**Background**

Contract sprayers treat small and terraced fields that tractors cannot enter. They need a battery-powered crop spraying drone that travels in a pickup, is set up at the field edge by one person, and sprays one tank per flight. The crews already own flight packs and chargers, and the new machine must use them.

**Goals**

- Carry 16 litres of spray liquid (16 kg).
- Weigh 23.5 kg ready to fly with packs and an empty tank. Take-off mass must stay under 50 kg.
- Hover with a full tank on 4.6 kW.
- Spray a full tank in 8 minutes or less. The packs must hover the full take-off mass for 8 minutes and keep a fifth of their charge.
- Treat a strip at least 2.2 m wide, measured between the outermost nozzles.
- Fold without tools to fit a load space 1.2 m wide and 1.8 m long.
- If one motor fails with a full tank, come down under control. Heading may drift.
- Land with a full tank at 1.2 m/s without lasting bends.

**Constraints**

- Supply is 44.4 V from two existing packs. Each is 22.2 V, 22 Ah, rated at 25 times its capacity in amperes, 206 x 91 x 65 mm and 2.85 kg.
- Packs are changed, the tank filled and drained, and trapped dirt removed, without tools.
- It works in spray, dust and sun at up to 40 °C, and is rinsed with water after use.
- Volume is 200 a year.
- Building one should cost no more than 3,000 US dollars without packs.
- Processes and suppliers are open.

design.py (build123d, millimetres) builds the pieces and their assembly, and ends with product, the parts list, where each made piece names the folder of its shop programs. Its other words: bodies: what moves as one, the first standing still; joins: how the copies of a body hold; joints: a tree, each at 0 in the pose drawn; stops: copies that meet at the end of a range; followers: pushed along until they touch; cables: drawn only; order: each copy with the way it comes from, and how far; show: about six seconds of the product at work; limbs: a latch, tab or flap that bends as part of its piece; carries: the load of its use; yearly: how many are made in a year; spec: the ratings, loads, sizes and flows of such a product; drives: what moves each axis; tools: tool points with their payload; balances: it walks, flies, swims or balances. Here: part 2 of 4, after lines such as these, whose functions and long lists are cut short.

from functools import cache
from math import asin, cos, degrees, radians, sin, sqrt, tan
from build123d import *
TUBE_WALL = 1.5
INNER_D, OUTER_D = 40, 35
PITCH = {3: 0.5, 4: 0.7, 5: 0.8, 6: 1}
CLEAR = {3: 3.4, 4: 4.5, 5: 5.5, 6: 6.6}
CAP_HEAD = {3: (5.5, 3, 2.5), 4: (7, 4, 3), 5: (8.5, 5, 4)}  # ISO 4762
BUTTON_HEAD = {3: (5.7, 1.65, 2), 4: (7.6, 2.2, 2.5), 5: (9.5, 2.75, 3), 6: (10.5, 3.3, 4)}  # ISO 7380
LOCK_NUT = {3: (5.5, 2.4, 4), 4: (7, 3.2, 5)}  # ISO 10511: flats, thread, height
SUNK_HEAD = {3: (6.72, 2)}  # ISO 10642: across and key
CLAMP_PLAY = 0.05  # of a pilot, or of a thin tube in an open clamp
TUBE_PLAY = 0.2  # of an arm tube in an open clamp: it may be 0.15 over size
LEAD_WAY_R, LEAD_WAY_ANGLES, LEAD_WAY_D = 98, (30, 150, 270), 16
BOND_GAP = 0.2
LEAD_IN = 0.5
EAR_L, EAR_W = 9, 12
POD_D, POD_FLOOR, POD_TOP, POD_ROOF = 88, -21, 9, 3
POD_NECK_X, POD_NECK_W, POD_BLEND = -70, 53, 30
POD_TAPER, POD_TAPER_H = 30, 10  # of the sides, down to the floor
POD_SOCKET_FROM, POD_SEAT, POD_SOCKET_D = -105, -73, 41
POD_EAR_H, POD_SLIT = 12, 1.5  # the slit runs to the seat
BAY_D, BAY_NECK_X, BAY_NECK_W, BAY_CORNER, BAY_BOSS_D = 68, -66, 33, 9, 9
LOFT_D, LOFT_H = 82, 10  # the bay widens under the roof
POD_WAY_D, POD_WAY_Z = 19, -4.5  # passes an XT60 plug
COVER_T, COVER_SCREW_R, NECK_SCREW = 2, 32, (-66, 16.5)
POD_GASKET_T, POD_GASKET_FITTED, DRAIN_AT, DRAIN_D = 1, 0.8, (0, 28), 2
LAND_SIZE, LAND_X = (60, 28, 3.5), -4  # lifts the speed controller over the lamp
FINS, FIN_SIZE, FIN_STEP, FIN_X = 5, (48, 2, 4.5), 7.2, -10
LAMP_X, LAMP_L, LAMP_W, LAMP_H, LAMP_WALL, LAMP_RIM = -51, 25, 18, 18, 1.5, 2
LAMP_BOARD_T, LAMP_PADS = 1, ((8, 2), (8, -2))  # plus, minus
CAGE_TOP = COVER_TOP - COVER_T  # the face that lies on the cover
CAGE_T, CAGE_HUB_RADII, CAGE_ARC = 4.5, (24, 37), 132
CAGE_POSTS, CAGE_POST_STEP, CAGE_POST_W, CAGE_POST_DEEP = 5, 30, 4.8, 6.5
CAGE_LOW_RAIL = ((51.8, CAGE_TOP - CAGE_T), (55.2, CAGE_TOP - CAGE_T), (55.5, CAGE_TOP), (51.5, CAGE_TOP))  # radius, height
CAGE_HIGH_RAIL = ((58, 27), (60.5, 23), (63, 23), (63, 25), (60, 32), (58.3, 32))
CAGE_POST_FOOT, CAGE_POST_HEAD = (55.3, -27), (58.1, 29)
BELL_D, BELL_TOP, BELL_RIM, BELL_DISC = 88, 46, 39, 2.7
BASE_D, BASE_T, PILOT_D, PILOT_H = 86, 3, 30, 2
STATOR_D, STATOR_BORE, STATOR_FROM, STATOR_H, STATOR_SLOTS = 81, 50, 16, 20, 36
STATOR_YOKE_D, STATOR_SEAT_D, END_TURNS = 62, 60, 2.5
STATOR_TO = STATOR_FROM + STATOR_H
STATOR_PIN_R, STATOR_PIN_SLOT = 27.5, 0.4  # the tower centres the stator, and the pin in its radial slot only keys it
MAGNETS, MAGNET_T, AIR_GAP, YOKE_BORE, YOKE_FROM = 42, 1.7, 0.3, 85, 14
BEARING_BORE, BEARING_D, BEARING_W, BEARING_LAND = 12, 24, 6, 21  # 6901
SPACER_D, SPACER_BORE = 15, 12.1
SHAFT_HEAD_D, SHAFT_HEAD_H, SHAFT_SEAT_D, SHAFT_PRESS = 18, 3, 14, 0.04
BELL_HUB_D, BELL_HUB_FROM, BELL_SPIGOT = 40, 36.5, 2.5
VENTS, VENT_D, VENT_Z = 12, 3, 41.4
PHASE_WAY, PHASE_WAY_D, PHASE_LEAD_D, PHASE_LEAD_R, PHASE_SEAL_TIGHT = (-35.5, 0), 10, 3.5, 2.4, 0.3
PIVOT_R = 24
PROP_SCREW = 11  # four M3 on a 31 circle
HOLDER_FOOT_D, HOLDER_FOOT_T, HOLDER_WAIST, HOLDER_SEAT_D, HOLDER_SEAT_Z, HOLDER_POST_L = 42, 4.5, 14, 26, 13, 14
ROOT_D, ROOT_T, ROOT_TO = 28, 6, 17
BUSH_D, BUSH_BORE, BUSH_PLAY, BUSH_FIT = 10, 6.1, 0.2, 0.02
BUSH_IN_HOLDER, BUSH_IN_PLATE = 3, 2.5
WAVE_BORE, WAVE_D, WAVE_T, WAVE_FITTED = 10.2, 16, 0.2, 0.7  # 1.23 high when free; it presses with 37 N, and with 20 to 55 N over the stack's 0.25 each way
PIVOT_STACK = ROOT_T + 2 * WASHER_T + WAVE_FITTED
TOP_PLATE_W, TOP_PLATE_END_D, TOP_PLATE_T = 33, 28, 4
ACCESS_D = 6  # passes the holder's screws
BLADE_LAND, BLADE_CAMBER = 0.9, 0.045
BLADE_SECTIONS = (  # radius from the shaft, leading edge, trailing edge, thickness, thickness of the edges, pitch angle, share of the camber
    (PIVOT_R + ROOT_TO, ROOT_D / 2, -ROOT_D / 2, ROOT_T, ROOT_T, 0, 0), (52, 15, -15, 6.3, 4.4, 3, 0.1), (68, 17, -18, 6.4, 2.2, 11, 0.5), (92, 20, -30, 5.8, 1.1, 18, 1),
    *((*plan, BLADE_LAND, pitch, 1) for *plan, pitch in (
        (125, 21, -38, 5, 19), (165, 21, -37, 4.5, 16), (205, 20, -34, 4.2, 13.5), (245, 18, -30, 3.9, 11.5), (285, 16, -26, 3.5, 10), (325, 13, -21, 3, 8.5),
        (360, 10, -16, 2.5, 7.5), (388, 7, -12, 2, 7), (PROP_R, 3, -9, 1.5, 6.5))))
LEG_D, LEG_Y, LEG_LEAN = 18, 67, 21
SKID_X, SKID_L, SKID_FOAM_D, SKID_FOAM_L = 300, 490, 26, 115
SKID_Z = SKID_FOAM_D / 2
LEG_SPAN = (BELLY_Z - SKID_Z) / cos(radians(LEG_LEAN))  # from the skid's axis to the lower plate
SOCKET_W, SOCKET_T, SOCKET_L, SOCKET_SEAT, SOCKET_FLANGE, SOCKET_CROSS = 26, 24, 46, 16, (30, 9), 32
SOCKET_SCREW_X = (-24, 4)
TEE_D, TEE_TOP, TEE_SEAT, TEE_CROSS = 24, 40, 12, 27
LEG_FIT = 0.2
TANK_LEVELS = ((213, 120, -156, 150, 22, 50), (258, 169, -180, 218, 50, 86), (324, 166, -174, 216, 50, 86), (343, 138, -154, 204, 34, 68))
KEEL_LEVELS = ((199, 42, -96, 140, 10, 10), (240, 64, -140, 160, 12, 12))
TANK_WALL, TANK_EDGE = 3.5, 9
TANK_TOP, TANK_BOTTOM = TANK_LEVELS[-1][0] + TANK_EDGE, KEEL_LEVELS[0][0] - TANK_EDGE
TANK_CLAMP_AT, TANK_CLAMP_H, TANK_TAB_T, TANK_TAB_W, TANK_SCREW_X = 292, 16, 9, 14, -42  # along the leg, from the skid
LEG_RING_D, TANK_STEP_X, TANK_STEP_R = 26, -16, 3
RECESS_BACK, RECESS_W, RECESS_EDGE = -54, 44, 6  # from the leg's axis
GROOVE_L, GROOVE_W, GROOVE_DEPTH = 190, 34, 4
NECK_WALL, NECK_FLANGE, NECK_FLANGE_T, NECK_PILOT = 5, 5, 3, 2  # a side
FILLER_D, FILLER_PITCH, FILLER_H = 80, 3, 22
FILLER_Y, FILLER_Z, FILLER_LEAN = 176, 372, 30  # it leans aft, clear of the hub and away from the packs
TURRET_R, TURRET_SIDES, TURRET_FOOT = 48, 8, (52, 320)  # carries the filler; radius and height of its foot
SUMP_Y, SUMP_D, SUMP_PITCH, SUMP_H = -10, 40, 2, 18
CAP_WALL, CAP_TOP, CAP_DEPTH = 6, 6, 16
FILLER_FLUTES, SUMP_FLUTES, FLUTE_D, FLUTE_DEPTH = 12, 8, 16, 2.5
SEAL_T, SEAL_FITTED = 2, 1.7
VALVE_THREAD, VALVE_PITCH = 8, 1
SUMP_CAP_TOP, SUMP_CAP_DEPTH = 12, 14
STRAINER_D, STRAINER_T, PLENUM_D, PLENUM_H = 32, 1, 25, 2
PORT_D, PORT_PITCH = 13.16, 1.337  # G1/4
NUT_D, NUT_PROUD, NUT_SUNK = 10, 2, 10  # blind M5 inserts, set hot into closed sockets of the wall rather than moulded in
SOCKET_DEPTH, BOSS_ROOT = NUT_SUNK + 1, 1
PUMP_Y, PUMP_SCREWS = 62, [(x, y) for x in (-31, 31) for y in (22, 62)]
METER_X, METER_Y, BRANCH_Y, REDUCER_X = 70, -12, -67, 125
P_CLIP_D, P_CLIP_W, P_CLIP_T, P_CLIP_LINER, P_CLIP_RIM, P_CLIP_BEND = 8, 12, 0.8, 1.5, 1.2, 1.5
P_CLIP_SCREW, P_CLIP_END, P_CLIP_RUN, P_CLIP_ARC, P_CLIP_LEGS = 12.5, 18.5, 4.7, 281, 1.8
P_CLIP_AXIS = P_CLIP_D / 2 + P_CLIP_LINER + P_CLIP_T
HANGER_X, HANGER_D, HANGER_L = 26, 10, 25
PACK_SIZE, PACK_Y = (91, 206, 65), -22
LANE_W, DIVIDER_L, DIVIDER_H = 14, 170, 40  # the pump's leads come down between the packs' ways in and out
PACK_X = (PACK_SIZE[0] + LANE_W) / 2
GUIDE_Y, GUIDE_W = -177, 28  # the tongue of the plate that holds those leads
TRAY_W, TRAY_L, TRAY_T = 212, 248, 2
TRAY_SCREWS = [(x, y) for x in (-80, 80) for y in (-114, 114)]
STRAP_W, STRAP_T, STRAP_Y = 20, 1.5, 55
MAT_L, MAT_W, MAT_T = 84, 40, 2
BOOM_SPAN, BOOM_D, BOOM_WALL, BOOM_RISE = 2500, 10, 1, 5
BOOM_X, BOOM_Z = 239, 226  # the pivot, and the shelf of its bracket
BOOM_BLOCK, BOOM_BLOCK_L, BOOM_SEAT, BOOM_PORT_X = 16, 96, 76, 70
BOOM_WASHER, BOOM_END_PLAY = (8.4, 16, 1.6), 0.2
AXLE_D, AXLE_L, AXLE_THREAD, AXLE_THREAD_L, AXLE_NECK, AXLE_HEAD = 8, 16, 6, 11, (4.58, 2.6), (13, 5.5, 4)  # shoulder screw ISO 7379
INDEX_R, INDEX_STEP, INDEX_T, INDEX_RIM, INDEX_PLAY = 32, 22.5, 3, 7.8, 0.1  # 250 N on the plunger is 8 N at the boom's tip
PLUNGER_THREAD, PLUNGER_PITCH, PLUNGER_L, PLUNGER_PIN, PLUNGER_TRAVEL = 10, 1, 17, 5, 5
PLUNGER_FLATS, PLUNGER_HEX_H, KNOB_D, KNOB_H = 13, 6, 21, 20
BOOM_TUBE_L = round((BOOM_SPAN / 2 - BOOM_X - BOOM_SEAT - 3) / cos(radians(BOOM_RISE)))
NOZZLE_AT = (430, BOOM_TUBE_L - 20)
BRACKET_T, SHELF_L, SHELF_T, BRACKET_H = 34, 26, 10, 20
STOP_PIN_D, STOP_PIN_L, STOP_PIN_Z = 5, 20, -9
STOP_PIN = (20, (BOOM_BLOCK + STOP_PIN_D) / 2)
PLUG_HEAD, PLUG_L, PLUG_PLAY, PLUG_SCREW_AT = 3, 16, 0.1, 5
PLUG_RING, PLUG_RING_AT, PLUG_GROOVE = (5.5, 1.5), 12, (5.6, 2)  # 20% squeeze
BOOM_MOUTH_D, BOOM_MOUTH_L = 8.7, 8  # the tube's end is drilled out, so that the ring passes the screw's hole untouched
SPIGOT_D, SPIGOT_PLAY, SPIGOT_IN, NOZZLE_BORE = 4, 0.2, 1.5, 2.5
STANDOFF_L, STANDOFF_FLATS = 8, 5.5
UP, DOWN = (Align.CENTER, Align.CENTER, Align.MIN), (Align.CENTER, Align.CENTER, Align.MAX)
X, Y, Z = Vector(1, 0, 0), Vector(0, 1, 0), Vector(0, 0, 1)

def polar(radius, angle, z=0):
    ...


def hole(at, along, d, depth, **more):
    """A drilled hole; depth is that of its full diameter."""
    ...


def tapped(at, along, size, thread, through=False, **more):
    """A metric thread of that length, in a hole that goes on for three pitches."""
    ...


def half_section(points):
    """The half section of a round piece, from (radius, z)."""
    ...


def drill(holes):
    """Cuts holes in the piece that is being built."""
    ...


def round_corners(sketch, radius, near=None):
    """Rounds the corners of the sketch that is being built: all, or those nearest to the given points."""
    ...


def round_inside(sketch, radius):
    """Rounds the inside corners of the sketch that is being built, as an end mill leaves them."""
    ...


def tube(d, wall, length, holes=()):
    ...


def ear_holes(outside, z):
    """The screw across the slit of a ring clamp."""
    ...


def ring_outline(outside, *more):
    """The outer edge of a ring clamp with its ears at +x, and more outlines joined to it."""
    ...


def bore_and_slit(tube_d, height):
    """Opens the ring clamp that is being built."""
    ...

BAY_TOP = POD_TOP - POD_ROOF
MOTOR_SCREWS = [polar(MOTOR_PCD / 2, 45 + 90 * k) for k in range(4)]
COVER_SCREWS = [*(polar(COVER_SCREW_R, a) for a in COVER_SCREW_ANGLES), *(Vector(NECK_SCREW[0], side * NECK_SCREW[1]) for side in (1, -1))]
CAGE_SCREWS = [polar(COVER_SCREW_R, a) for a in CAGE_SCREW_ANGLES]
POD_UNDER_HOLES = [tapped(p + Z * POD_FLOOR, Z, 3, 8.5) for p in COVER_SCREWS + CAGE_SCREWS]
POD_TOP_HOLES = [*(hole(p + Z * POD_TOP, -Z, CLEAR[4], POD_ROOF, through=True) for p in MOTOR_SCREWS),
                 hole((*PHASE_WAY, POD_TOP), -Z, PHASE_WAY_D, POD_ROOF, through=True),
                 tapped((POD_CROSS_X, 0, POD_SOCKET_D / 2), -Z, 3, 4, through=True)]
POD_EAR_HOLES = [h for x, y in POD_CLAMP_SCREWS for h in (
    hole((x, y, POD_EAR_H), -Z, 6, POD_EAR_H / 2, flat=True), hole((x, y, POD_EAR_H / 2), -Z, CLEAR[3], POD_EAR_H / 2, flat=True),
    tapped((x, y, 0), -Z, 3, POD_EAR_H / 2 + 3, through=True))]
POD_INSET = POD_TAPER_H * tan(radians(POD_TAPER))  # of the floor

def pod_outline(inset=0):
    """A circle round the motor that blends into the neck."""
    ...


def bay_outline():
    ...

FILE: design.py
def make_pod_housing():
    with BuildPart() as housing:
        extrude(Plane.XY.offset(POD_FLOOR) * pod_outline(), amount=POD_TOP - POD_FLOOR, dir=Z)
        floor = housing.faces().sort_by(Axis.Z)[0]
        chamfer(floor.edges().sort_by(Axis.X)[1:], POD_INSET, POD_TAPER_H, reference=floor)
        with BuildSketch(Plane.YZ.offset(POD_SOCKET_FROM)) as socket:
            Circle(POD_SOCKET_D / 2)
            Rectangle(POD_NECK_W, POD_EAR_H)
            round_corners(socket, 5.2, [(y * POD_SOCKET_D / 2, z * POD_EAR_H / 2) for y in (-1, 1) for z in (-1, 1)])
        extrude(amount=POD_NECK_X - POD_SOCKET_FROM)
        extrude(Plane.XY.offset(POD_FLOOR) * bay_outline(), amount=BAY_TOP - POD_FLOOR, dir=Z, mode=Mode.SUBTRACT)
        with Locations(Plane.YZ.offset(POD_SOCKET_FROM)):
            Cylinder((OUTER_D + TUBE_PLAY) / 2, POD_SEAT - POD_SOCKET_FROM, align=UP, mode=Mode.SUBTRACT)
            Cone(OUTER_D / 2 + LEAD_IN, OUTER_D / 2 - LEAD_IN, 2 * LEAD_IN, align=UP, mode=Mode.SUBTRACT)
            with Locations((0, POD_WAY_Z)):
                Cylinder(POD_WAY_D / 2, BAY_NECK_X - POD_SOCKET_FROM + 1, align=UP, mode=Mode.SUBTRACT)
            Box(2 * POD_NECK_W, POD_SLIT, POD_SEAT - POD_SOCKET_FROM, align=UP, mode=Mode.SUBTRACT)
        with Locations((0, 0, BAY_TOP)):
            Cylinder(LOFT_D / 2, LOFT_H, align=DOWN, mode=Mode.SUBTRACT)
            Cylinder((PILOT_D + CLAMP_PLAY) / 2, POD_ROOF, align=UP, mode=Mode.SUBTRACT)
        drill(POD_UNDER_HOLES + POD_TOP_HOLES + POD_EAR_HOLES)
    return housing.part


def cover_outline():
    with BuildSketch() as plan:
        add(pod_outline(POD_INSET))
        fillet(plan.vertices().group_by(Axis.X)[0], 3)
    return plan.sketch


def make_pod_gasket():
    with BuildPart() as gasket:
        with BuildSketch():
            add(cover_outline())
            add(bay_outline(), mode=Mode.SUBTRACT)
            with Locations(*COVER_SCREWS, *CAGE_SCREWS):
                Circle(CLEAR[3] / 2, mode=Mode.SUBTRACT)
        extrude(amount=POD_GASKET_T, dir=Z)
    return gasket.part


COVER_HOLES = [*(hole(p, Z, CLEAR[3], COVER_T, through=True) for p in COVER_SCREWS + CAGE_SCREWS), hole((*DRAIN_AT, 0), Z, DRAIN_D, COVER_T, through=True)]


def cover_sketches():
    """The lamp's opening, and the land."""
    with BuildSketch() as opening, Locations((LAMP_X, 0)):
        SlotOverall(LAMP_L + 0.3, LAMP_W + 0.3)
    with BuildSketch() as land, Locations((LAND_X, 0)):
        RectangleRounded(*LAND_SIZE[:2], 3)
    return opening.sketch, land.sketch


def make_pod_cover():
    """The speed controller's heat sink: it lies on the land, and the fins stand in the rotor's wash."""
    opening, land = cover_sketches()
    with BuildPart() as cover:
        extrude(cover_outline(), amount=COVER_T, dir=Z)
        extrude(opening, amount=COVER_T, mode=Mode.SUBTRACT)
        extrude(land, amount=COVER_T + LAND_SIZE[2])
        with Locations((FIN_X, 0, 0)), GridLocations(0, FIN_STEP, 1, FINS):
            Box(*FIN_SIZE, align=DOWN)
        drill(COVER_HOLES)
    return cover.part


def lens_dome(inset):
    with BuildPart() as dome:
        with BuildSketch(Plane.XY.offset(LAMP_WALL if inset else 0)):
            SlotOverall(LAMP_L - 2 * inset, LAMP_W - 2 * inset)
        extrude(amount=inset - LAMP_H - (LAMP_WALL if inset else 0), taper=5)
        fillet(dome.faces().sort_by(Axis.Z)[0].edges(), 6 - inset)
    return dome.part


def make_lamp_lens():
    """Its rim lies on the inside of the cover, at z = 0."""
    with BuildPart() as lens:
        with BuildSketch():
            SlotOverall(LAMP_L + 2 * LAMP_RIM, LAMP_W + 2 * LAMP_RIM)
        extrude(amount=LAMP_WALL)
        add(lens_dome(0))
        add(lens_dome(LAMP_WALL), mode=Mode.SUBTRACT)
    return lens.part


def make_lamp_board():
    with BuildPart() as board:
        with BuildSketch():
            SlotOverall(LAMP_L + 2 * LAMP_RIM, LAMP_W + 2 * LAMP_RIM)
        extrude(amount=LAMP_BOARD_T)
    return board.part


CAGE_POST_ANGLES = [CAGE_POST_STEP * (k - (CAGE_POSTS - 1) / 2) for k in range(CAGE_POSTS)]


def make_guard_cage():
    inner, outer = CAGE_HUB_RADII
    hub = ((inner, CAGE_TOP - CAGE_T), (outer, CAGE_TOP - CAGE_T), (outer, CAGE_TOP), (inner, CAGE_TOP))
    with BuildPart() as cage:
        for section in (hub, CAGE_LOW_RAIL, CAGE_HIGH_RAIL):
            revolve(Rot(0, 0, -CAGE_ARC / 2) * half_section(section), revolution_arc=CAGE_ARC)
        with BuildSketch(Plane.XY.offset(CAGE_TOP)):
            with PolarLocations(outer - 2, CAGE_POSTS, CAGE_POST_ANGLES[0], CAGE_POST_ANGLES[-1] - CAGE_POST_ANGLES[0], endpoint=True):
                Polygon((0, -6), (20, -3), (20, 3), (0, 6), align=None)
        extrude(amount=-CAGE_T)
        for angle in CAGE_POST_ANGLES:
            foot, head = (polar(r, angle, z) for r, z in (CAGE_POST_FOOT, CAGE_POST_HEAD))
            with BuildSketch(Plane(foot, x_dir=polar(1, angle + 90), z_dir=head - foot)):
                wide, deep = CAGE_POST_W / 2, CAGE_POST_DEEP / 2
                Polygon((wide, 0), (wide - 1, deep), (1 - wide, deep), (-wide, 0), (1 - wide, -deep), (wide - 1, -deep), align=None)
            extrude(amount=(head - foot).length)
        drill([hole(p + Z * CAGE_TOP, -Z, CLEAR[3], CAGE_T, through=True) for p in CAGE_SCREWS])
    return cage.part


# ======== Motors

TOWER_D = STATOR_BORE - 0.04  # bonded
BASE_UNDER = [(PILOT_D / 2 - LEAD_IN, POD_TOP - PILOT_H), (PILOT_D / 2, POD_TOP - PILOT_H + LEAD_IN), (PILOT_D / 2, POD_TOP), (BASE_D / 2, POD_TOP)]
BASE_OVER = [(TOWER_D / 2 - LEAD_IN, STATOR_TO), (TOWER_D / 2, STATOR_TO - LEAD_IN), (TOWER_D / 2, STATOR_FROM), (STATOR_SEAT_D / 2, STATOR_FROM),
             (STATOR_SEAT_D / 2, POD_TOP + BASE_T), (BASE_D / 2 - LEAD_IN, POD_TOP + BASE_T), (BASE_D / 2, POD_TOP + BASE_T - LEAD_IN), (BASE_D / 2, POD_TOP)]
LOWER_BEARING_Z, UPPER_BEARING_Z = POD_TOP, STATOR_TO - BEARING_W
BEARING_SEAT_D = BEARING_D + 0.02  # H7, with retaining compound
BASE_UPPER_SEAT = [(BEARING_SEAT_D / 2 + LEAD_IN, STATOR_TO), (BEARING_SEAT_D / 2, STATOR_TO - LEAD_IN), (BEARING_SEAT_D / 2, UPPER_BEARING_Z), (BEARING_LAND / 2, UPPER_BEARING_Z)]
BASE_LOWER_SEAT = [(BEARING_SEAT_D / 2 + LEAD_IN, POD_TOP - PILOT_H), (BEARING_SEAT_D / 2, POD_TOP - PILOT_H + LEAD_IN),
                   (BEARING_SEAT_D / 2, LOWER_BEARING_Z + BEARING_W), (BEARING_LAND / 2, LOWER_BEARING_Z + BEARING_W)]
STATOR_PIN_D, STATOR_PIN_L, STATOR_PIN_Z = 3, 10, STATOR_FROM - 4
BASE_HOLES = [*(tapped(p + Z * POD_TOP, Z, 4, 9) for p in MOTOR_SCREWS),
              hole((*PHASE_WAY, POD_TOP), Z, PHASE_WAY_D, BASE_T, through=True),
              hole((STATOR_PIN_R, 0, POD_TOP), Z, STATOR_PIN_D - 0.2, STATOR_FROM - POD_TOP, through=True, ream=STATOR_PIN_D - 0.02)]


def make_motor_base():
    with BuildPart() as base:
        revolve(half_section(BASE_UNDER[:-1] + BASE_OVER[::-1] + BASE_UPPER_SEAT + BASE_LOWER_SEAT[::-1]))
        drill(BASE_HOLES)
    return base.part


def make_stator():
    """Laminated core with its 36 coils."""
    with BuildPart() as stator:
        with BuildSketch(Plane.XY.offset(STATOR_FROM)):
            Circle(STATOR_YOKE_D / 2)
            Circle(STATOR_BORE / 2, mode=Mode.SUBTRACT)
            with Locations((STATOR_PIN_R, 0)):
                SlotCenterToCenter(STATOR_PIN_SLOT, STATOR_PIN_D + 0.04, mode=Mode.SUBTRACT)
        extrude(amount=STATOR_H)
        with Locations((0, 0, STATOR_FROM + STATOR_H / 2)), PolarLocations(STATOR_YOKE_D / 2 - 0.5, STATOR_SLOTS):
            Box((STATOR_D - STATOR_YOKE_D) / 2 + 0.45, 3.2, STATOR_H, align=(Align.MIN, Align.CENTER, Align.CENTER))
            with Locations((4.5, 0)):
                Box(7, 5, STATOR_H + 2 * END_TURNS)
    return stator.part


def make_magnet_ring():
    """Steel yoke with its 42 magnets."""
    with BuildPart() as ring:
        with BuildSketch(Plane.XY.offset(YOKE_FROM)):
            Circle(BELL_D / 2)
            Circle(YOKE_BORE / 2, mode=Mode.SUBTRACT)
        extrude(amount=BELL_RIM - YOKE_FROM)
        with Locations((0, 0, STATOR_FROM)), PolarLocations(STATOR_D / 2 + AIR_GAP, MAGNETS):
            Box(MAGNET_T + 0.2, 5, STATOR_H, align=(Align.MIN, Align.CENTER, Align.MIN))
    return ring.part


BELL_SPIGOT_D, BELL_ROOM_D, BELL_CEILING = YOKE_BORE - 0.04, 81, BELL_TOP - BELL_DISC
BELL_OUTSIDE = [(BELL_SPIGOT_D / 2 - LEAD_IN, BELL_RIM - BELL_SPIGOT), (BELL_SPIGOT_D / 2, BELL_RIM - BELL_SPIGOT + LEAD_IN), (BELL_SPIGOT_D / 2, BELL_RIM),
                (BELL_D / 2, BELL_RIM), (BELL_D / 2, BELL_TOP - 1), (BELL_D / 2 - 1, BELL_TOP)]
BELL_BORE = [(SHAFT_SEAT_D / 2 + LEAD_IN, BELL_TOP), (SHAFT_SEAT_D / 2, BELL_TOP - LEAD_IN), (SHAFT_SEAT_D / 2, BELL_HUB_FROM)]
BELL_ROOM = [(BELL_HUB_D / 2, BELL_HUB_FROM), (BELL_HUB_D / 2, BELL_CEILING), (BELL_ROOM_D / 2, BELL_CEILING), (BELL_ROOM_D / 2, BELL_RIM - BELL_SPIGOT)]
PROP_SCREWS = [Vector(x, y) * PROP_SCREW for x in (-1, 1) for y in (-1, 1)]
BELL_HOLES = [*(tapped(p + Z * BELL_TOP, -Z, 3, BELL_TOP - BELL_HUB_FROM, through=True) for p in PROP_SCREWS),
              *(hole(polar(BELL_D / 2, 360 / VENTS * k, VENT_Z), -polar(1, 360 / VENTS * k), VENT_D, 4, through=True) for k in range(VENTS))]


def make_bell():
    with BuildPart() as bell:
        revolve(half_section(BELL_OUTSIDE + BELL_BORE + BELL_ROOM))
        drill(BELL_HOLES)
    return bell.part


SPACER_L = UPPER_BEARING_Z - LOWER_BEARING_Z - BEARING_W


def make_bearing_spacer():
    """As long as the base's shoulder, so that the retainer clamps both inner rings and doesn't load the balls."""
    return tube(SPACER_D, (SPACER_D - SPACER_BORE) / 2, SPACER_L)


SHAFT_FROM = LOWER_BEARING_Z + 0.5  # short of the ring, so that the retainer bears on the ring
JOURNAL_D, SHAFT_PRESS_D = BEARING_BORE + 0.01, SHAFT_SEAT_D + SHAFT_PRESS
SHAFT_OUTSIDE = [(JOURNAL_D / 2 - LEAD_IN, SHAFT_FROM), (JOURNAL_D / 2, SHAFT_FROM + LEAD_IN), (JOURNAL_D / 2, STATOR_TO), (SHAFT_PRESS_D / 2 - 0.3, STATOR_TO),
                 (SHAFT_PRESS_D / 2, STATOR_TO + LEAD_IN), (SHAFT_PRESS_D / 2, BELL_TOP), (SHAFT_HEAD_D / 2, BELL_TOP),
                 (SHAFT_HEAD_D / 2, BELL_TOP + SHAFT_HEAD_H - LEAD_IN), (SHAFT_HEAD_D / 2 - LEAD_IN, BELL_TOP + SHAFT_HEAD_H)]
SHAFT_HOLE = tapped((0, 0, SHAFT_FROM), Z, 5, 11)


def make_shaft():
    """Its head is the pilot of the blade holder."""
    with BuildPart() as shaft:
        revolve(half_section([(0, SHAFT_FROM), *SHAFT_OUTSIDE, (0, BELL_TOP + SHAFT_HEAD_H)]))
        drill([SHAFT_HOLE])
    return shaft.part


# ======== Propellers

HOLDER_TOP, BUSH_FROM = HOLDER_SEAT_Z + PIVOT_STACK, HOLDER_SEAT_Z - BUSH_IN_HOLDER
HOLDER_PILOT_D, HOLDER_PILOT_H = SHAFT_HEAD_D + CLAMP_PLAY, SHAFT_HEAD_H + 0.3
HOLDER_HOLES = [*(hole(p + Z * HOLDER_FOOT_T, -Z, CLEAR[3], HOLDER_FOOT_T, through=True) for p in PROP_SCREWS),
                *(tapped((x, 0, BUSH_FROM), -Z, 6, BUSH_FROM, through=True) for x in (-PIVOT_R, PIVOT_R))]
TOP_PLATE_HOLES = [*(hole((x, 0, 0), Z, CLEAR[6], TOP_PLATE_T, through=True) for x in (-PIVOT_R, PIVOT_R)),
                   *(hole(p, Z, ACCESS_D, TOP_PLATE_T, through=True) for p in PROP_SCREWS)]


def holder_outlines():
    """Of the post between the blades, the bar with their seats, and the foot."""
    with BuildSketch() as post:
        RectangleRounded(HOLDER_POST_L, HOLDER_WAIST, 2)
    with BuildSketch() as bar:
        Rectangle(2 * PIVOT_R, HOLDER_WAIST)
        with GridLocations(2 * PIVOT_R, 0, 2, 1):
            Circle(HOLDER_SEAT_D / 2)
        round_inside(bar, 3.2)
    with BuildSketch() as foot:
        Circle(HOLDER_FOOT_D / 2)
        SlotCenterToCenter(2 * PIVOT_R, HOLDER_SEAT_D)
        round_inside(foot, 5.2)
    return post.sketch, bar.sketch, foot.sketch


def make_blade_holder():
    with BuildPart() as holder:
        for outline, height in zip(holder_outlines(), (HOLDER_TOP, HOLDER_SEAT_Z, HOLDER_FOOT_T)):
            extrude(outline, amount=height)
        Cylinder(HOLDER_PILOT_D / 2, HOLDER_PILOT_H, align=UP, mode=Mode.SUBTRACT)
        with Locations((0, 0, BUSH_FROM)), GridLocations(2 * PIVOT_R, 0, 2, 1):
            Cylinder(BUSH_D / 2, BUSH_IN_HOLDER, align=UP, mode=Mode.SUBTRACT)
        drill(HOLDER_HOLES)
    return holder.part


def make_top_plate():
    with BuildPart() as plate:
        with BuildSketch() as plan:
            lean = degrees(asin((TOP_PLATE_W - TOP_PLATE_END_D) / 2 / PIVOT_R))
            waist, end = polar(TOP_PLATE_W / 2, 90 - lean), X * PIVOT_R + polar(TOP_PLATE_END_D / 2, 90 - lean)
            with BuildLine():
                RadiusArc((0, TOP_PLATE_W / 2), waist, TOP_PLATE_W / 2)
                Line(waist, end)
                RadiusArc(end, (PIVOT_R + TOP_PLATE_END_D / 2, 0), TOP_PLATE_END_D / 2)
                mirror(about=Plane.XZ)
                mirror(about=Plane.YZ)
            make_face()
        extrude(amount=TOP_PLATE_T, dir=Z)
        with GridLocations(2 * PIVOT_R, 0, 2, 1):
            Cylinder(BUSH_D / 2, BUSH_IN_PLATE, align=UP, mode=Mode.SUBTRACT)
        drill(TOP_PLATE_HOLES)
    return plate.part


def make_pivot_bush():
    """Sits in bored seats of holder and plate, which take the blade's 2.1 kN in double shear; the screw only holds the plate down."""
    return tube(BUSH_D - BUSH_FIT, (BUSH_D - BUSH_FIT - BUSH_BORE) / 2, BUSH_IN_HOLDER + PIVOT_STACK + BUSH_IN_PLATE)


CHORD_SHARES = (0, 0.03, 0.1, 0.2, 0.35, 0.5, 0.65, 0.8, 0.92, 1)


def blade_line(section, side):
    """Points from the leading to the trailing edge: on the back (side 1), the face (-1) or the camber line (0)."""
    radius, lead, trail, thickness, land, pitch, cambered = section
    points = []
    for s in CHORD_SHARES:
        y = lead + s * (trail - lead)
        fullness = sqrt(s) * (1 - s) * 1.5 * sqrt(3)  # 1 at a third of the chord
        middle = y * tan(radians(pitch)) + cambered * BLADE_CAMBER * (lead - trail) * (4 * s * (1 - s) - 0.7)
        points.append(Vector(radius - PIVOT_R, y, middle + side * (land + (thickness - land) * fullness) / 2))
    return points


def blade_curve(section, side):
    return Edge.make_spline(blade_line(section, side), parameters=[sqrt(s + 0.02) for s in CHORD_SHARES])


def blade_section(section):
    back, face = blade_curve(section, 1), blade_curve(section, -1)
    return Face(Wire([back, Edge.make_line(back @ 1, face @ 1), face, Edge.make_line(face @ 0, back @ 0)]))


@cache
def make_blade_ccw():
    """About its pivot; it turns anticlockwise seen from above. The root runs into the aerofoil without a step, and bears 29 MPa at full speed."""
    with BuildPart() as blade:
        loft([blade_section(s) for s in BLADE_SECTIONS])
        with BuildSketch():
            Circle(ROOT_D / 2)
            Rectangle(ROOT_TO, ROOT_D, align=(Align.MIN, Align.CENTER))
        extrude(amount=ROOT_T / 2, both=True)
        Hole((BUSH_D + BUSH_PLAY) / 2)
    return blade.part


def make_blade_cw():
    with BuildPart() as blade:
        add(make_blade_ccw())
        mirror(about=Plane.XZ, mode=Mode.REPLACE)
    return blade.part


# ======== Landing gear. A leg's own z runs up from the skid, and its x points outboard.

LEG_DOWN, LEG_OUT = Vector(sin(radians(LEG_LEAN)), 0, -cos(radians(LEG_LEAN))), Vector(cos(radians(LEG_LEAN)), 0, sin(radians(LEG_LEAN)))
LEG_L = round(LEG_SPAN - SOCKET_SEAT - TEE_SEAT, 2)


def cross_bolt(centre, along, width):
    """For a bolt through both walls and the tube between them."""
    return hole(centre - along * width / 2, along, CLEAR[4], width, through=True)


SOCKET_HOLES = [hole(LEG_DOWN * SOCKET_L, -LEG_DOWN, LEG_D + LEG_FIT, SOCKET_L - SOCKET_SEAT, flat=True, countersink=LEG_D + 1),
                tapped((SOCKET_SCREW_X[0], 0, 0), -Z, 4, SOCKET_FLANGE[1], through=True), tapped((SOCKET_SCREW_X[1], 0, 0), -Z, 4, 9),
                cross_bolt(LEG_DOWN * SOCKET_CROSS, Y, SOCKET_T)]


def make_leg_socket():
    """Its origin is where the leg's axis meets the lower plate."""
    reach, thick = SOCKET_FLANGE
    half = SOCKET_W / 2 / LEG_OUT.X
    throat = (thick * tan(radians(LEG_LEAN)) - half, -thick)
    ends = [LEG_DOWN * SOCKET_L + LEG_OUT * side * SOCKET_W / 2 for side in (-1, 1)]
    with BuildPart() as socket:
        with BuildSketch(Plane.XZ) as side:
            Polygon((-reach, 0), (-reach, -thick), throat, *((p.X, p.Z) for p in ends), (half, 0), align=None)
            round_corners(side, 5.2, [throat])
            round_corners(side, 2, [(-reach, -thick), *((p.X, p.Z) for p in ends)])
        extrude(amount=SOCKET_T / 2, both=True)
        drill(SOCKET_HOLES)
    return socket.part


LEG_HOLES = [hole((-LEG_D / 2, 0, TEE_CROSS - TEE_SEAT), X, CLEAR[4], LEG_D, through=True),
             hole((0, -LEG_D / 2, LEG_SPAN - SOCKET_CROSS - TEE_SEAT), Y, CLEAR[4], LEG_D, through=True)]
SKID_HOLES = [hole((-LEG_D / 2, 0, SKID_L / 2 + y), X, CLEAR[4], LEG_D, through=True) for y in (-LEG_Y, LEG_Y)]


def make_leg():
    return tube(LEG_D, TUBE_WALL, LEG_L, LEG_HOLES)


def make_skid():
    return tube(LEG_D, TUBE_WALL, SKID_L, SKID_HOLES)


def make_skid_foam():
    return tube(SKID_FOAM_D, (SKID_FOAM_D - LEG_D) / 2, SKID_FOAM_L)


TEE_SOCKET = hole((0, 0, TEE_TOP), -Z, LEG_D + LEG_FIT, TEE_TOP - TEE_SEAT, flat=True, countersink=LEG_D + 1)
TEE_HOLES = [hole((0, -TEE_D / 2, 0), Y, LEG_D + LEG_FIT, TEE_D, flat=True), cross_bolt(Z * 0, X, TEE_D), cross_bolt(Z * TEE_CROSS, X, TEE_D)]


def make_skid_tee():
    with BuildPart() as tee:
        with BuildSketch(Plane.XZ):
            with BuildLine():
                Polyline((TEE_D / 2, 0), (TEE_D / 2, TEE_TOP - 1), (TEE_D / 2 - 1, TEE_TOP), (0, TEE_TOP), (0, -TEE_D / 2))
                RadiusArc((0, -TEE_D / 2), (TEE_D / 2, 0), -TEE_D / 2)
            make_face()
        revolve()
        drill([TEE_SOCKET, *TEE_HOLES])
    return tee.part


def leg_frame(side, y):
    return Pos(side * SKID_X, y, SKID_Z) * Rot(0, 0, 90 - side * 90) * Rot(0, -LEG_LEAN, 0)


LEGS = [leg_frame(side, y) for side in (1, -1) for y in (-LEG_Y, LEG_Y)]

# ======== Tank

TANK_CLAMP_HOLES = ear_holes(LEG_RING_D, TANK_CLAMP_H / 2)
TANK_TAB_HOLE = hole((TANK_SCREW_X, 0, TANK_TAB_T), -Z, CLEAR[5], TANK_TAB_T, through=True)


def tank_clamp_outline():
    with BuildSketch() as tab:
        with Locations((TANK_SCREW_X / 2, 0)):
            SlotCenterToCenter(-TANK_SCREW_X, TANK_TAB_W)
    return ring_outline(LEG_RING_D, tab.sketch)


def make_tank_clamp():
    with BuildPart() as clamp:
        extrude(tank_clamp_outline(), amount=TANK_CLAMP_H)
        bore_and_slit(LEG_D, TANK_CLAMP_H)
        with BuildSketch(Plane.XZ), Locations((TANK_STEP_X, TANK_TAB_T)):
            RectangleRounded(-TANK_SCREW_X, TANK_CLAMP_H, TANK_STEP_R, align=(Align.MAX, Align.MIN))
        extrude(amount=LEG_RING_D / 2, both=True, mode=Mode.SUBTRACT)
        drill([TANK_TAB_HOLE, *TANK_CLAMP_HOLES])
    return clamp.part


def tank_corners(z, half, nose, tail, nose_cut, tail_cut):
    right = [(half - nose_cut, nose), (half, nose + nose_cut), (half, tail - tail_cut), (half - tail_cut, tail)]
    return [(side * x, y, z) for x, y in right for side in (1, -1)]


def rounded_hull(corners, radius):
    """A faceted body with round edges about these corners."""
    with BuildPart() as body:
        ConvexPolyhedron(corners)
        offset(amount=radius)
    return body.part


def tank_hollows():
    """Centres of the round edges of the pockets that the legs pass, and of the grooves under the straps, which stiffen the top."""
    floor, half = TANK_CLAMP_AT - NUT_PROUD + RECESS_EDGE, RECESS_W / 2 - RECESS_EDGE
    pockets = [[(leg * Pos(x, y, z)).position for x in (RECESS_BACK + RECESS_EDGE, -RECESS_BACK) for y in (-half, half) for z in (floor, LEG_SPAN)] for leg in LEGS]
    grooves = [[(x * GROOVE_L / 2, PACK_Y + strap + y * (GROOVE_W / 2 - RECESS_EDGE), TANK_TOP + RECESS_EDGE + z) for x in (-1, 1) for y in (-1, 1) for z in (-GROOVE_DEPTH, 0)]
               for strap in (-STRAP_Y, STRAP_Y)]
    return pockets + grooves


TANK_NUTS = [*(leg * Pos(TANK_SCREW_X, 0, TANK_CLAMP_AT - NUT_PROUD) for leg in LEGS),
             *(Pos(x, PACK_Y + y, TANK_TOP) for x, y in TRAY_SCREWS),
             *(Pos(x, PUMP_Y + y, TANK_BOTTOM) * Rot(180, 0, 0) for x, y in PUMP_SCREWS),
             Pos(HANGER_X, BRANCH_Y + P_CLIP_SCREW, TANK_BOTTOM) * Rot(180, 0, 0)]
FILLER_NECK_AT, SUMP_NECK_AT = Pos(0, FILLER_Y, FILLER_Z) * Rot(-FILLER_LEAN, 0, 0), Pos(0, SUMP_Y, TANK_BOTTOM) * Rot(180, 0, 0)
TANK_HOLES = [hole(at.position, -Plane(at).z_dir, d - 2 * NECK_PILOT, TANK_WALL + 1, through=True) for at, d in ((FILLER_NECK_AT, FILLER_D), (SUMP_NECK_AT, SUMP_D))]


def turret_corners():
    """Centres of the round edges of the hump under the filler."""
    face = [(FILLER_NECK_AT * Pos(polar(TURRET_R / cos(radians(180 / TURRET_SIDES)), 360 / TURRET_SIDES * (k + 0.5), -TANK_EDGE))).position for k in range(TURRET_SIDES)]
    middle, (foot_r, foot_z) = sum(face, Vector()) / TURRET_SIDES, TURRET_FOOT
    return [*face, *((p.X * foot_r / TURRET_R, middle.Y + (p.Y - middle.Y) * foot_r / TURRET_R, foot_z) for p in face)]


def insert_boss(inset):
    """The socket of an insert, with inset of wall round and behind it; the melt leaves a fillet at its root."""
    with BuildPart() as boss:
        Cylinder(NUT_D / 2 + inset, SOCKET_DEPTH + inset, align=DOWN)
        if inset:
            fillet(boss.edges().sort_by(Axis.Z)[0], inset)
            with Locations((0, 0, -inset - BOSS_ROOT)):
                Cone(NUT_D / 2 + inset, NUT_D / 2 + inset + 1.5 * BOSS_ROOT, 1.5 * BOSS_ROOT, align=UP)
    return boss.part


def tank_form(inset):
    """The tank as a solid, less inset all round."""
    with BuildPart() as form:
        for levels in (TANK_LEVELS, KEEL_LEVELS):
            add(rounded_hull([p for level in levels for p in tank_corners(*level)], TANK_EDGE - inset))
        for corners in tank_hollows():
            whole, hollow = form.part, rounded_hull(corners, RECESS_EDGE + inset)
            add(hollow, mode=Mode.SUBTRACT)
            fillet(new_edges(whole, hollow, combined=form.part), RECESS_EDGE - inset)
        add(rounded_hull(turret_corners(), TANK_EDGE - inset))
        add([nut * insert_boss(inset) for nut in TANK_NUTS], mode=Mode.SUBTRACT)
    return form.part


def make_tank():
    """Only the two necks pierce its wall."""
    with BuildPart() as tank:
        add(tank_form(0))
        add(tank_form(TANK_WALL), mode=Mode.SUBTRACT)
        drill(TANK_HOLES)
    return tank.part


def neck_profile(d, pitch, height):
    """The outside of a spin-weld neck, from its mouth: thread, relief, flange and pilot. The tank's face is z = 0."""
    root, flange, pilot, relief = d / 2 - 2 * pitch / 3, d / 2 + NECK_FLANGE, d / 2 - NECK_PILOT - 0.1, NECK_FLANGE_T + 1.5 * pitch
    return [(root, height), (d / 2, height - 2 * pitch / 3), (d / 2, relief), (root, relief), (root, NECK_FLANGE_T), (flange, NECK_FLANGE_T), (flange, 0),
            (pilot, 0), (pilot, LEAD_IN - TANK_WALL), (pilot - LEAD_IN, -TANK_WALL)]


FILLER_NECK, SUMP_NECK = neck_profile(FILLER_D, FILLER_PITCH, FILLER_H), neck_profile(SUMP_D, SUMP_PITCH, SUMP_H)


def neck(profile, d):
    with BuildPart() as piece:
        revolve(half_section([*profile, (d / 2 - NECK_WALL, profile[-1][1]), (d / 2 - NECK_WALL, profile[0][1])]))
    return piece.part


def make_filler_neck():
    return neck(FILLER_NECK, FILLER_D)


def make_sump_neck():
    return neck(SUMP_NECK, SUMP_D)

def cap_profiles(d, pitch, depth, top):
    """Outside and inside of a screw cap, from its mouth; its ceiling is z = 0."""
    rim, relief = d / 2 + CAP_WALL, 2 * pitch
    return ([(rim - 1, -depth), (rim, 1 - depth), (rim, top - 2), (rim - 2, top)],
            [(d / 2 + LEAD_IN, -depth), (d / 2, LEAD_IN - depth), (d / 2, -relief), (d / 2 + 0.3, -relief), (d / 2 + 0.3, 0)])


FILLER_CAP = cap_profiles(FILLER_D, FILLER_PITCH, CAP_DEPTH + SEAL_T, CAP_TOP)
SUMP_CAP = cap_profiles(SUMP_D, SUMP_PITCH, SUMP_CAP_DEPTH + SEAL_T, SUMP_CAP_TOP)
STRAINER_SEAT = [(STRAINER_D / 2 + 0.1, 0), (STRAINER_D / 2 + 0.1, STRAINER_T), (PLENUM_D / 2, STRAINER_T), (PLENUM_D / 2, STRAINER_T + PLENUM_H)]


def flute_radius(d):
    """From the axis of a cap with a thread of d to the axes of its flutes."""
    return d / 2 + CAP_WALL - FLUTE_DEPTH + FLUTE_D / 2


def make_filler_cap():
    outside, inside = FILLER_CAP
    with BuildPart() as cap:
        revolve(half_section([*outside, (VALVE_THREAD / 2, CAP_TOP), (VALVE_THREAD / 2, 0), *inside[::-1]]))
        with PolarLocations(flute_radius(FILLER_D), FILLER_FLUTES):
            Cylinder(FLUTE_D / 2, 4 * CAP_DEPTH, mode=Mode.SUBTRACT)
    return cap.part


def make_sump_cap():
    """The seal lies on its ceiling, and overlaps the strainer in its recess."""
    outside, inside = SUMP_CAP
    with BuildPart() as cap:
        revolve(half_section([*outside, (PORT_D / 2, SUMP_CAP_TOP), (PORT_D / 2, STRAINER_T + PLENUM_H), *STRAINER_SEAT[::-1], *inside[::-1]]))
        with PolarLocations(flute_radius(SUMP_D), SUMP_FLUTES):
            Cylinder(FLUTE_D / 2, 4 * CAP_DEPTH, mode=Mode.SUBTRACT)
    return cap.part


def make_filler_seal():
    return tube(FILLER_D, NECK_WALL, SEAL_T)


def make_sump_seal():
    return tube(SUMP_D, NECK_WALL, SEAL_T)


def make_battery_plate():
    with BuildPart() as plate:
        with BuildSketch():
            RectangleRounded(TRAY_W, TRAY_L, 14)
            SlotCenterPoint((0, -TRAY_L / 2), (0, GUIDE_Y - PACK_Y), GUIDE_W)
            with Locations((0, GUIDE_Y - PACK_Y)):
                Circle(LEAD_WAY_D / 2, mode=Mode.SUBTRACT)
            with Locations(*TRAY_SCREWS):
                Circle(CLEAR[5] / 2, mode=Mode.SUBTRACT)
            with GridLocations(2 * PACK_SIZE[0] + LANE_W + STRAP_T, 2 * STRAP_Y, 2, 2):
                SlotCenterToCenter(STRAP_W, 4, rotation=90, mode=Mode.SUBTRACT)
            for side in (-1, 1):  # cooling slots
                with Locations((side * PACK_X, 0)), GridLocations(0, 20, 1, 8):
                    SlotOverall(66, 7, rotation=side * 30, mode=Mode.SUBTRACT)
        extrude(amount=TRAY_T)
    return plate.part


def make_battery_mat():
    with BuildPart() as mat:
        with BuildSketch():
            RectangleRounded(MAT_L, MAT_W, 4)
        extrude(amount=MAT_T)
    return mat.part


def make_battery_divider():
    with BuildPart() as divider:
        Box(LANE_W, DIVIDER_L, DIVIDER_H, align=UP)
    return divider.part


# ======== Spray boom. Bracket and knuckle have their origin on the pivot; x points outboard.

BRACKET_LEG = Vector(SKID_X - (BOOM_Z - SKID_Z) * tan(radians(LEG_LEAN)) - BOOM_X, 0, 0) - LEG_DOWN * 1  # the middle of the clamp
BRACKET_EAR = LEG_D / 2 + EAR_L + 2
BRACKET_SCREW = BRACKET_LEG - LEG_OUT * (BRACKET_EAR - 5)
BRACKET_HOLES = [hole(BRACKET_LEG - LEG_DOWN * BRACKET_H / 2, LEG_DOWN, LEG_D + CLAMP_PLAY, BRACKET_H + 10, flat=True),
                 tapped((0, 0, 0), -Z, AXLE_THREAD, SHELF_T, through=True),
                 *(hole((STOP_PIN[0], y, 0), -Z, STOP_PIN_D - 0.2, SHELF_T, through=True, ream=STOP_PIN_D - 0.02) for y in (-STOP_PIN[1], STOP_PIN[1])),
                 hole(BRACKET_SCREW - Y * BRACKET_T / 2, Y, CLEAR[4], BRACKET_T / 2, flat=True), tapped(BRACKET_SCREW, Y, 4, BRACKET_T / 2, through=True)]
BRACKET_SLIT = 1.5


def make_boom_bracket():
    """Clamps on the rear leg; its wall stops the boom aft, and a pin in either hole stops it outboard."""
    wall = -BOOM_BLOCK / 2
    high, low = (BRACKET_LEG - LEG_DOWN * way * BRACKET_H / 2 for way in (1, -1))
    corners = [high - LEG_OUT * BRACKET_EAR, low - LEG_OUT * BRACKET_EAR, low + LEG_OUT * (-SHELF_T - low.Z) / LEG_OUT.Z]
    crest = high + LEG_OUT * (wall - high.X) / LEG_OUT.X
    with BuildPart() as bracket:
        with BuildSketch(Plane.XZ) as side:
            Polygon(*((p.X, p.Z) for p in corners), (SHELF_L, -SHELF_T), (SHELF_L, 0), (wall, 0), (wall, crest.Z), align=None)
            round_corners(side, 2, [*((p.X, p.Z) for p in corners[:2]), (SHELF_L, -SHELF_T)])
        extrude(amount=BRACKET_T / 2, both=True)
        with Locations(Plane(BRACKET_LEG, x_dir=LEG_OUT, z_dir=-LEG_DOWN)):
            Box(2 * BRACKET_EAR, BRACKET_SLIT, 2 * BRACKET_H, align=(Align.MAX, Align.CENTER, Align.CENTER), mode=Mode.SUBTRACT)
        drill(BRACKET_HOLES)
    return bracket.part


INDEX_HOLES = [*(hole(polar(INDEX_R, k * INDEX_STEP), Z, PLUNGER_PIN + INDEX_PLAY, INDEX_T, through=True) for k in range(round(90 / INDEX_STEP) + 1)),
               hole((0, 0, 0), Z, AXLE_THREAD + INDEX_PLAY, INDEX_T, through=True), hole((STOP_PIN[0], -STOP_PIN[1], 0), Z, STOP_PIN_D + INDEX_PLAY, INDEX_T, through=True)]


def make_index_plate():
    """The boom's plunger drops into its holes. The axle clamps it and the stop pin keys it; it is turned over for the left boom."""
    with BuildPart() as plate:
        with BuildSketch() as plan:
            Circle(INDEX_R + INDEX_RIM)
            with Locations((-INDEX_RIM, -BRACKET_T / 2)):
                Rectangle(2 * INDEX_R, 2 * INDEX_R, align=(Align.MIN, Align.MIN), mode=Mode.INTERSECT)
            round_corners(plan, 3)
        extrude(amount=INDEX_T)
        drill(INDEX_HOLES)
    return plate.part


BOOM_WAY = Vector(cos(radians(BOOM_RISE)), 0, sin(radians(BOOM_RISE)))
BOOM_ROOT = Vector(BOOM_SEAT, 0, BOOM_BLOCK / 2 - 1)
BOOM_MOUTH = BOOM_ROOT + BOOM_WAY * (BOOM_BLOCK_L - BOOM_SEAT) / BOOM_WAY.X
AXLE_SUNK = BOOM_BLOCK + BOOM_WASHER[2] + BOOM_END_PLAY - AXLE_L
BOOM_KNUCKLE_HOLES = [hole(BOOM_MOUTH, -BOOM_WAY, BOOM_D + BOND_GAP, (BOOM_MOUTH - BOOM_ROOT).length), hole(BOOM_ROOT, -BOOM_WAY, 5, 9),
                      tapped((BOOM_PORT_X, 0, BOOM_BLOCK), -Z, 5, 6), hole((0, 0, BOOM_BLOCK), -Z, AXLE_D - 0.2, BOOM_BLOCK, through=True, ream=AXLE_D + 0.03),
                      hole((INDEX_R, 0, BOOM_BLOCK), -Z, PLUNGER_THREAD - PLUNGER_PITCH, BOOM_BLOCK, through=True, tap=PLUNGER_THREAD, pitch=PLUNGER_PITCH, tap_depth=BOOM_BLOCK)]


def make_boom_knuckle():
    """Carries the index plunger and the boom tube, and leads the liquid into the tube from the elbow on top."""
    with BuildPart() as knuckle:
        with BuildSketch() as plan:
            with Locations((0.1 - BOOM_BLOCK / 2, 0)):
                Rectangle(BOOM_BLOCK_L + BOOM_BLOCK / 2 - 0.1, BOOM_BLOCK - 0.1, align=(Align.MIN, Align.CENTER))
            fillet(plan.vertices().group_by(Axis.X)[0], BOOM_BLOCK / 2 - 0.1)
        extrude(amount=BOOM_BLOCK)
        with Locations((BOOM_BLOCK / 2, 0, BOOM_BLOCK - AXLE_SUNK)):
            Box(2 * BOOM_BLOCK, BOOM_BLOCK, AXLE_SUNK, align=(Align.MAX, Align.CENTER, Align.MIN), mode=Mode.SUBTRACT)
        drill(BOOM_KNUCKLE_HOLES)
    return knuckle.part


BOOM_TUBE_HOLES = [hole((0, 0, BOOM_TUBE_L), -Z, BOOM_MOUTH_D, BOOM_MOUTH_L),
                   *(hole((BOOM_D / 2, 0, z), -X, SPIGOT_D + SPIGOT_PLAY, BOOM_WALL + 1, through=True) for z in NOZZLE_AT),
                   hole((-BOOM_D / 2, 0, BOOM_TUBE_L - PLUG_SCREW_AT), X, 3.2, BOOM_WALL + 1, through=True)]


def make_boom_tube():
    return tube(BOOM_D, BOOM_WALL, BOOM_TUBE_L, BOOM_TUBE_HOLES)


PLUG_R, PLUG_NECK_R = (BOOM_D - PLUG_PLAY) / 2 - BOOM_WALL, (BOOM_MOUTH_D - PLUG_PLAY) / 2
PLUG_OUTSIDE = [(PLUG_R - LEAD_IN, -PLUG_L), (PLUG_R, LEAD_IN - PLUG_L), (PLUG_R, -BOOM_MOUTH_L), (PLUG_NECK_R, LEAD_IN - BOOM_MOUTH_L), (PLUG_NECK_R, 0),
                (BOOM_D / 2, 0), (BOOM_D / 2, PLUG_HEAD)]
PLUG_HOLE = tapped((-PLUG_NECK_R, 0, -PLUG_SCREW_AT), X, 3, 2 * PLUG_NECK_R, through=True)
PLUG_DRAW_HOLE = tapped((0, 0, PLUG_HEAD), -Z, 3, 3.5)


def make_boom_plug():
    """An O-ring seals it, and a thumb screw through the tube holds it against the pressure; turned into its end, the same screw draws it out for flushing."""
    with BuildPart() as plug:
        revolve(half_section([(0, -PLUG_L), *PLUG_OUTSIDE, (0, PLUG_HEAD)]))
        with BuildSketch(Plane.XZ), Locations((PLUG_GROOVE[0] / 2, -PLUG_RING_AT)):
            Rectangle(PLUG_R, PLUG_GROOVE[1], align=(Align.MIN, Align.CENTER))
        revolve(mode=Mode.SUBTRACT)
        drill([PLUG_HOLE, PLUG_DRAW_HOLE])
    return plug.part


# ======== Bought parts

def screw_shank(size, length, key, top, depth):
    """Adds the shank to the head that is being built, and sinks the key's socket."""
    with Locations((0, 0, -length)):
        Cone(size * 0.38, size / 2, size * 0.12, align=UP)
    Cylinder(size / 2, length - size * 0.12, align=DOWN)
    with BuildSketch(Plane.XY.offset(top)) as socket:
        RegularPolygon(key / 2, 6, major_radius=False)
    extrude(socket.sketch, amount=-depth, mode=Mode.SUBTRACT)


@cache
def make_cap_screw(size, length):
    across, height, key = CAP_HEAD[size]
    with BuildPart() as screw:
        Cylinder(across / 2, height, align=UP)
        chamfer(screw.edges().sort_by(Axis.Z)[-1], height / 10)
        screw_shank(size, length, key, height, 0.55 * height)
    return screw.part


@cache
def make_button_screw(size, length):
    across, height, key = BUTTON_HEAD[size]
    with BuildPart() as screw:
        with BuildSketch(Plane.XZ):
            with BuildLine():
                Polyline((0.2 * across, height), (0, height), (0, 0), (across / 2, 0), (across / 2, 0.15 * height))
                RadiusArc((across / 2, 0.15 * height), (0.2 * across, height), -0.7 * across)
            make_face()
        revolve()
        screw_shank(size, length, key, height, 0.6 * height)
    return screw.part


def make_sunk_screw(size, length):
    across, key = SUNK_HEAD[size]
    with BuildPart() as screw:
        Cone(size / 2, across / 2, (across - size) / 2, align=DOWN)
        screw_shank(size, length, key, 0, 0.4 * size)
    return screw.part


@cache
def make_lock_nut(size):
    flats, thread_l, height = LOCK_NUT[size]
    with BuildPart() as nut:
        with BuildSketch():
            RegularPolygon(flats / 2, 6, major_radius=False)
        extrude(amount=thread_l)
        with Locations((0, 0, thread_l)):
            Cone(0.47 * flats, 0.4 * flats, height - thread_l, align=UP)
        Cylinder(size / 2, height, align=UP, mode=Mode.SUBTRACT)
    return nut.part


def make_thumb_screw():
    with BuildPart() as screw:
        Cylinder(8, 3.5, align=UP)
        chamfer(screw.edges().filter_by(GeomType.CIRCLE), 0.4)
        with PolarLocations(8, 23):
            Box(0.8, 0.8, 8, rotation=(0, 0, 45), mode=Mode.SUBTRACT)
        Cylinder(2, 10, align=DOWN)
    return screw.part


def make_plug_screw():
    """Its knurled rim stands above the nozzle's cap, where fingers reach it."""
    with BuildPart() as screw:
        with Locations((0, 0, 5)):
            Cylinder(6, 2.5, align=UP)
        chamfer(screw.edges().filter_by(GeomType.CIRCLE), 0.3)
        with Locations((0, 0, 6.25)), PolarLocations(6, 18):
            Box(0.8, 0.8, 4, rotation=(0, 0, 45), mode=Mode.SUBTRACT)
        Cylinder(3, 5, align=UP)
        Cylinder(1.5, 8, align=DOWN)
    return screw.part


def make_shoulder_screw():
    """Its shoulder stands on z = 0."""
    (across, height, key), (neck_d, neck_l) = AXLE_HEAD, AXLE_NECK
    with BuildPart() as screw:
        with Locations((0, 0, AXLE_L)):
            Cylinder(across / 2, height, align=UP)
        chamfer(screw.edges().sort_by(Axis.Z)[-1], height / 10)
        Cylinder(AXLE_D / 2, AXLE_L, align=UP)
        Cylinder(neck_d / 2, neck_l, align=DOWN)
        with Locations((0, 0, -neck_l)):
            Cylinder(AXLE_THREAD / 2, AXLE_THREAD_L - neck_l, align=DOWN)
        chamfer(screw.edges().sort_by(Axis.Z)[0], 0.6 * PITCH[AXLE_THREAD])
        with BuildSketch(Plane.XY.offset(AXLE_L + height)):
            RegularPolygon(key / 2, 6, major_radius=False)
        extrude(amount=-0.6 * height, mode=Mode.SUBTRACT)
    return screw.part


def make_plunger_body():
    """Its hexagon seats on z = 0."""
    with BuildPart() as body:
        Cylinder(PLUNGER_THREAD / 2, PLUNGER_L, align=DOWN)
        chamfer(body.edges().group_by(Axis.Z)[0], 0.6 * PLUNGER_PITCH)
        with BuildSketch():
            RegularPolygon(PLUNGER_FLATS / 2, 6, major_radius=False)
        extrude(amount=PLUNGER_HEX_H)
        Cylinder(PLUNGER_PIN / 2 + 0.03, 4 * PLUNGER_L, mode=Mode.SUBTRACT)
    return body.part


def make_plunger():
    """The pin with its knob; a spring in the body holds it out."""
    low, r = PLUNGER_HEX_H + 0.3, KNOB_D / 2
    with BuildPart() as plunger:
        with Locations((0, 0, low)):
            Cylinder(PLUNGER_PIN / 2, low + PLUNGER_L + PLUNGER_TRAVEL, align=DOWN)
        chamfer(plunger.edges().group_by(Axis.Z)[0], 0.08 * PLUNGER_PIN)
        with BuildSketch(Plane.XZ):
            with BuildLine():
                waist = Spline((0.62 * r, low), (0.94 * r, low + 0.55 * KNOB_H), tangents=((-0.1, 1), (1, 0.9)))
                rim = ThreePointArc(waist @ 1, (r, low + 0.65 * KNOB_H), (0.93 * r, low + 0.76 * KNOB_H))
                crown = Spline(rim @ 1, (0, low + KNOB_H), tangents=((-0.6, 0.5), (-1, 0)))
                Polyline(crown @ 1, (0, low), waist @ 0)
            make_face()
        revolve()
    return plunger.part


@cache
def make_dowel(d, length):
    with BuildPart() as pin:
        Cylinder(d / 2, length, align=UP)
        chamfer(pin.edges().filter_by(GeomType.CIRCLE), d / 10)
    return pin.part


def make_washer(bore, outside, thickness):
    return tube(outside, (outside - bore) / 2, thickness)


def make_wave_washer():
    """At its working height."""
    rise = (WAVE_FITTED - WAVE_T) / 2
    edges = [Edge.make_spline([polar(d / 2, a, rise + rise * cos(radians(3 * a))) for a in range(0, 360, 10)], periodic=True) for d in (WAVE_BORE, WAVE_D)]
    with BuildPart() as washer:
        extrude(Face.make_surface_from_curves(*edges), amount=WAVE_T, dir=Z)
    return washer.part


def make_o_ring(bore, cord):
    with BuildPart() as ring:
        Torus((bore + cord) / 2, cord / 2)
    return ring.part


def make_p_clip_band():
    """Its lower leg lies on z = 0, the hose runs along y, and the screw is at +x."""
    loop, bend, upper = P_CLIP_AXIS - P_CLIP_T / 2, P_CLIP_BEND + P_CLIP_T / 2, P_CLIP_LEGS - P_CLIP_T / 2
    fall = degrees(asin((P_CLIP_AXIS - upper - bend) / (loop + bend)))
    knee = (loop + bend) * cos(radians(fall))
    with BuildPart() as band:
        with BuildLine(Plane.XZ) as path:
            Line((P_CLIP_END, P_CLIP_T / 2), (0, P_CLIP_T / 2))
            CenterArc((0, P_CLIP_AXIS), loop, -90, -270 - fall)
            CenterArc((knee, upper + bend), bend, 180 - fall, 90 + fall)
            Line((knee, upper), (P_CLIP_END, upper))
        with BuildSketch(Plane((P_CLIP_END, 0, P_CLIP_T / 2), x_dir=Y, z_dir=-X)):
            Rectangle(P_CLIP_W, P_CLIP_T)
        sweep(path=path.line)
        with Locations((P_CLIP_SCREW, 0)):
            Hole(5.3 / 2)
        fillet(band.edges().filter_by(Axis.Z).group_by(Axis.X)[-1], 0.4 * P_CLIP_W)
    return band.part


def make_p_clip_liner():
    with BuildPart() as liner:
        with BuildSketch(Plane.YZ) as channel:  # grips the band's edges
            with Locations((0, P_CLIP_LINER / 2)):
                Rectangle(P_CLIP_W + 2 * P_CLIP_RIM, 2 * P_CLIP_T + P_CLIP_LINER)
            with Locations((0, P_CLIP_T / 2)):
                Rectangle(P_CLIP_W + 0.1, P_CLIP_T + 0.1, mode=Mode.SUBTRACT)
            with Locations((0, -0.5)):
                Rectangle(P_CLIP_W - 4, 1.2, mode=Mode.SUBTRACT)
        extrude(amount=P_CLIP_RUN)
        revolve(channel.sketch, axis=Axis((0, 0, P_CLIP_AXIS), Y), revolution_arc=P_CLIP_ARC)
        split(bisect_by=Plane.XY)  # the screw presses the lips flat
    return liner.part


def make_inner_ring():
    return make_washer(BEARING_BORE, 15.8, BEARING_W)


def make_outer_ring():
    return make_washer(16.3, BEARING_D, BEARING_W)


def make_standoff():
    with BuildPart() as standoff:
        Cylinder(0.59 * STANDOFF_FLATS, STANDOFF_L, align=UP)
        chamfer(standoff.edges().filter_by(GeomType.CIRCLE), 0.08 * STANDOFF_FLATS)
        with BuildSketch():
            RegularPolygon(STANDOFF_FLATS / 2, 6, major_radius=False, rotation=30)
        extrude(amount=STANDOFF_L, mode=Mode.INTERSECT)
        Cylinder(1.5, STANDOFF_L, align=UP, mode=Mode.SUBTRACT)
    return standoff.part


def make_grommet(d, bore, panel):  # its membrane, which the leads pierce, is left off
    """For a hole of d; it is pushed in from above, and its lip catches under z = 0."""
    lip, flange = 2, d / 2 + 1.5
    with BuildPart() as grommet:
        revolve(half_section([(bore / 2, -lip), (d / 2, -lip), (d / 2 + 0.8, 0), (d / 2, 0), (d / 2, panel), (flange, panel), (flange, panel + lip), (bore / 2, panel + lip)]))
        fillet(grommet.faces().sort_by(Axis.Z)[-1].edges(), 0.8)
    return grommet.part


PHASE_LEADS = [polar(PHASE_LEAD_R, angle) for angle in (0, 120, 240)]


def make_phase_seal():
    """Fills the way through the pod's roof and the motor's base, and hugs the three leads; its flange lies under z = 0."""
    with BuildPart() as seal:
        Cylinder(PHASE_WAY_D / 2 + PHASE_SEAL_TIGHT, POD_ROOF + BASE_T, align=UP)
        Cylinder(PHASE_WAY_D / 2 + 1, 1.5, align=DOWN)
        with Locations(*PHASE_LEADS):
            Hole(PHASE_LEAD_D / 2)
    return seal.part
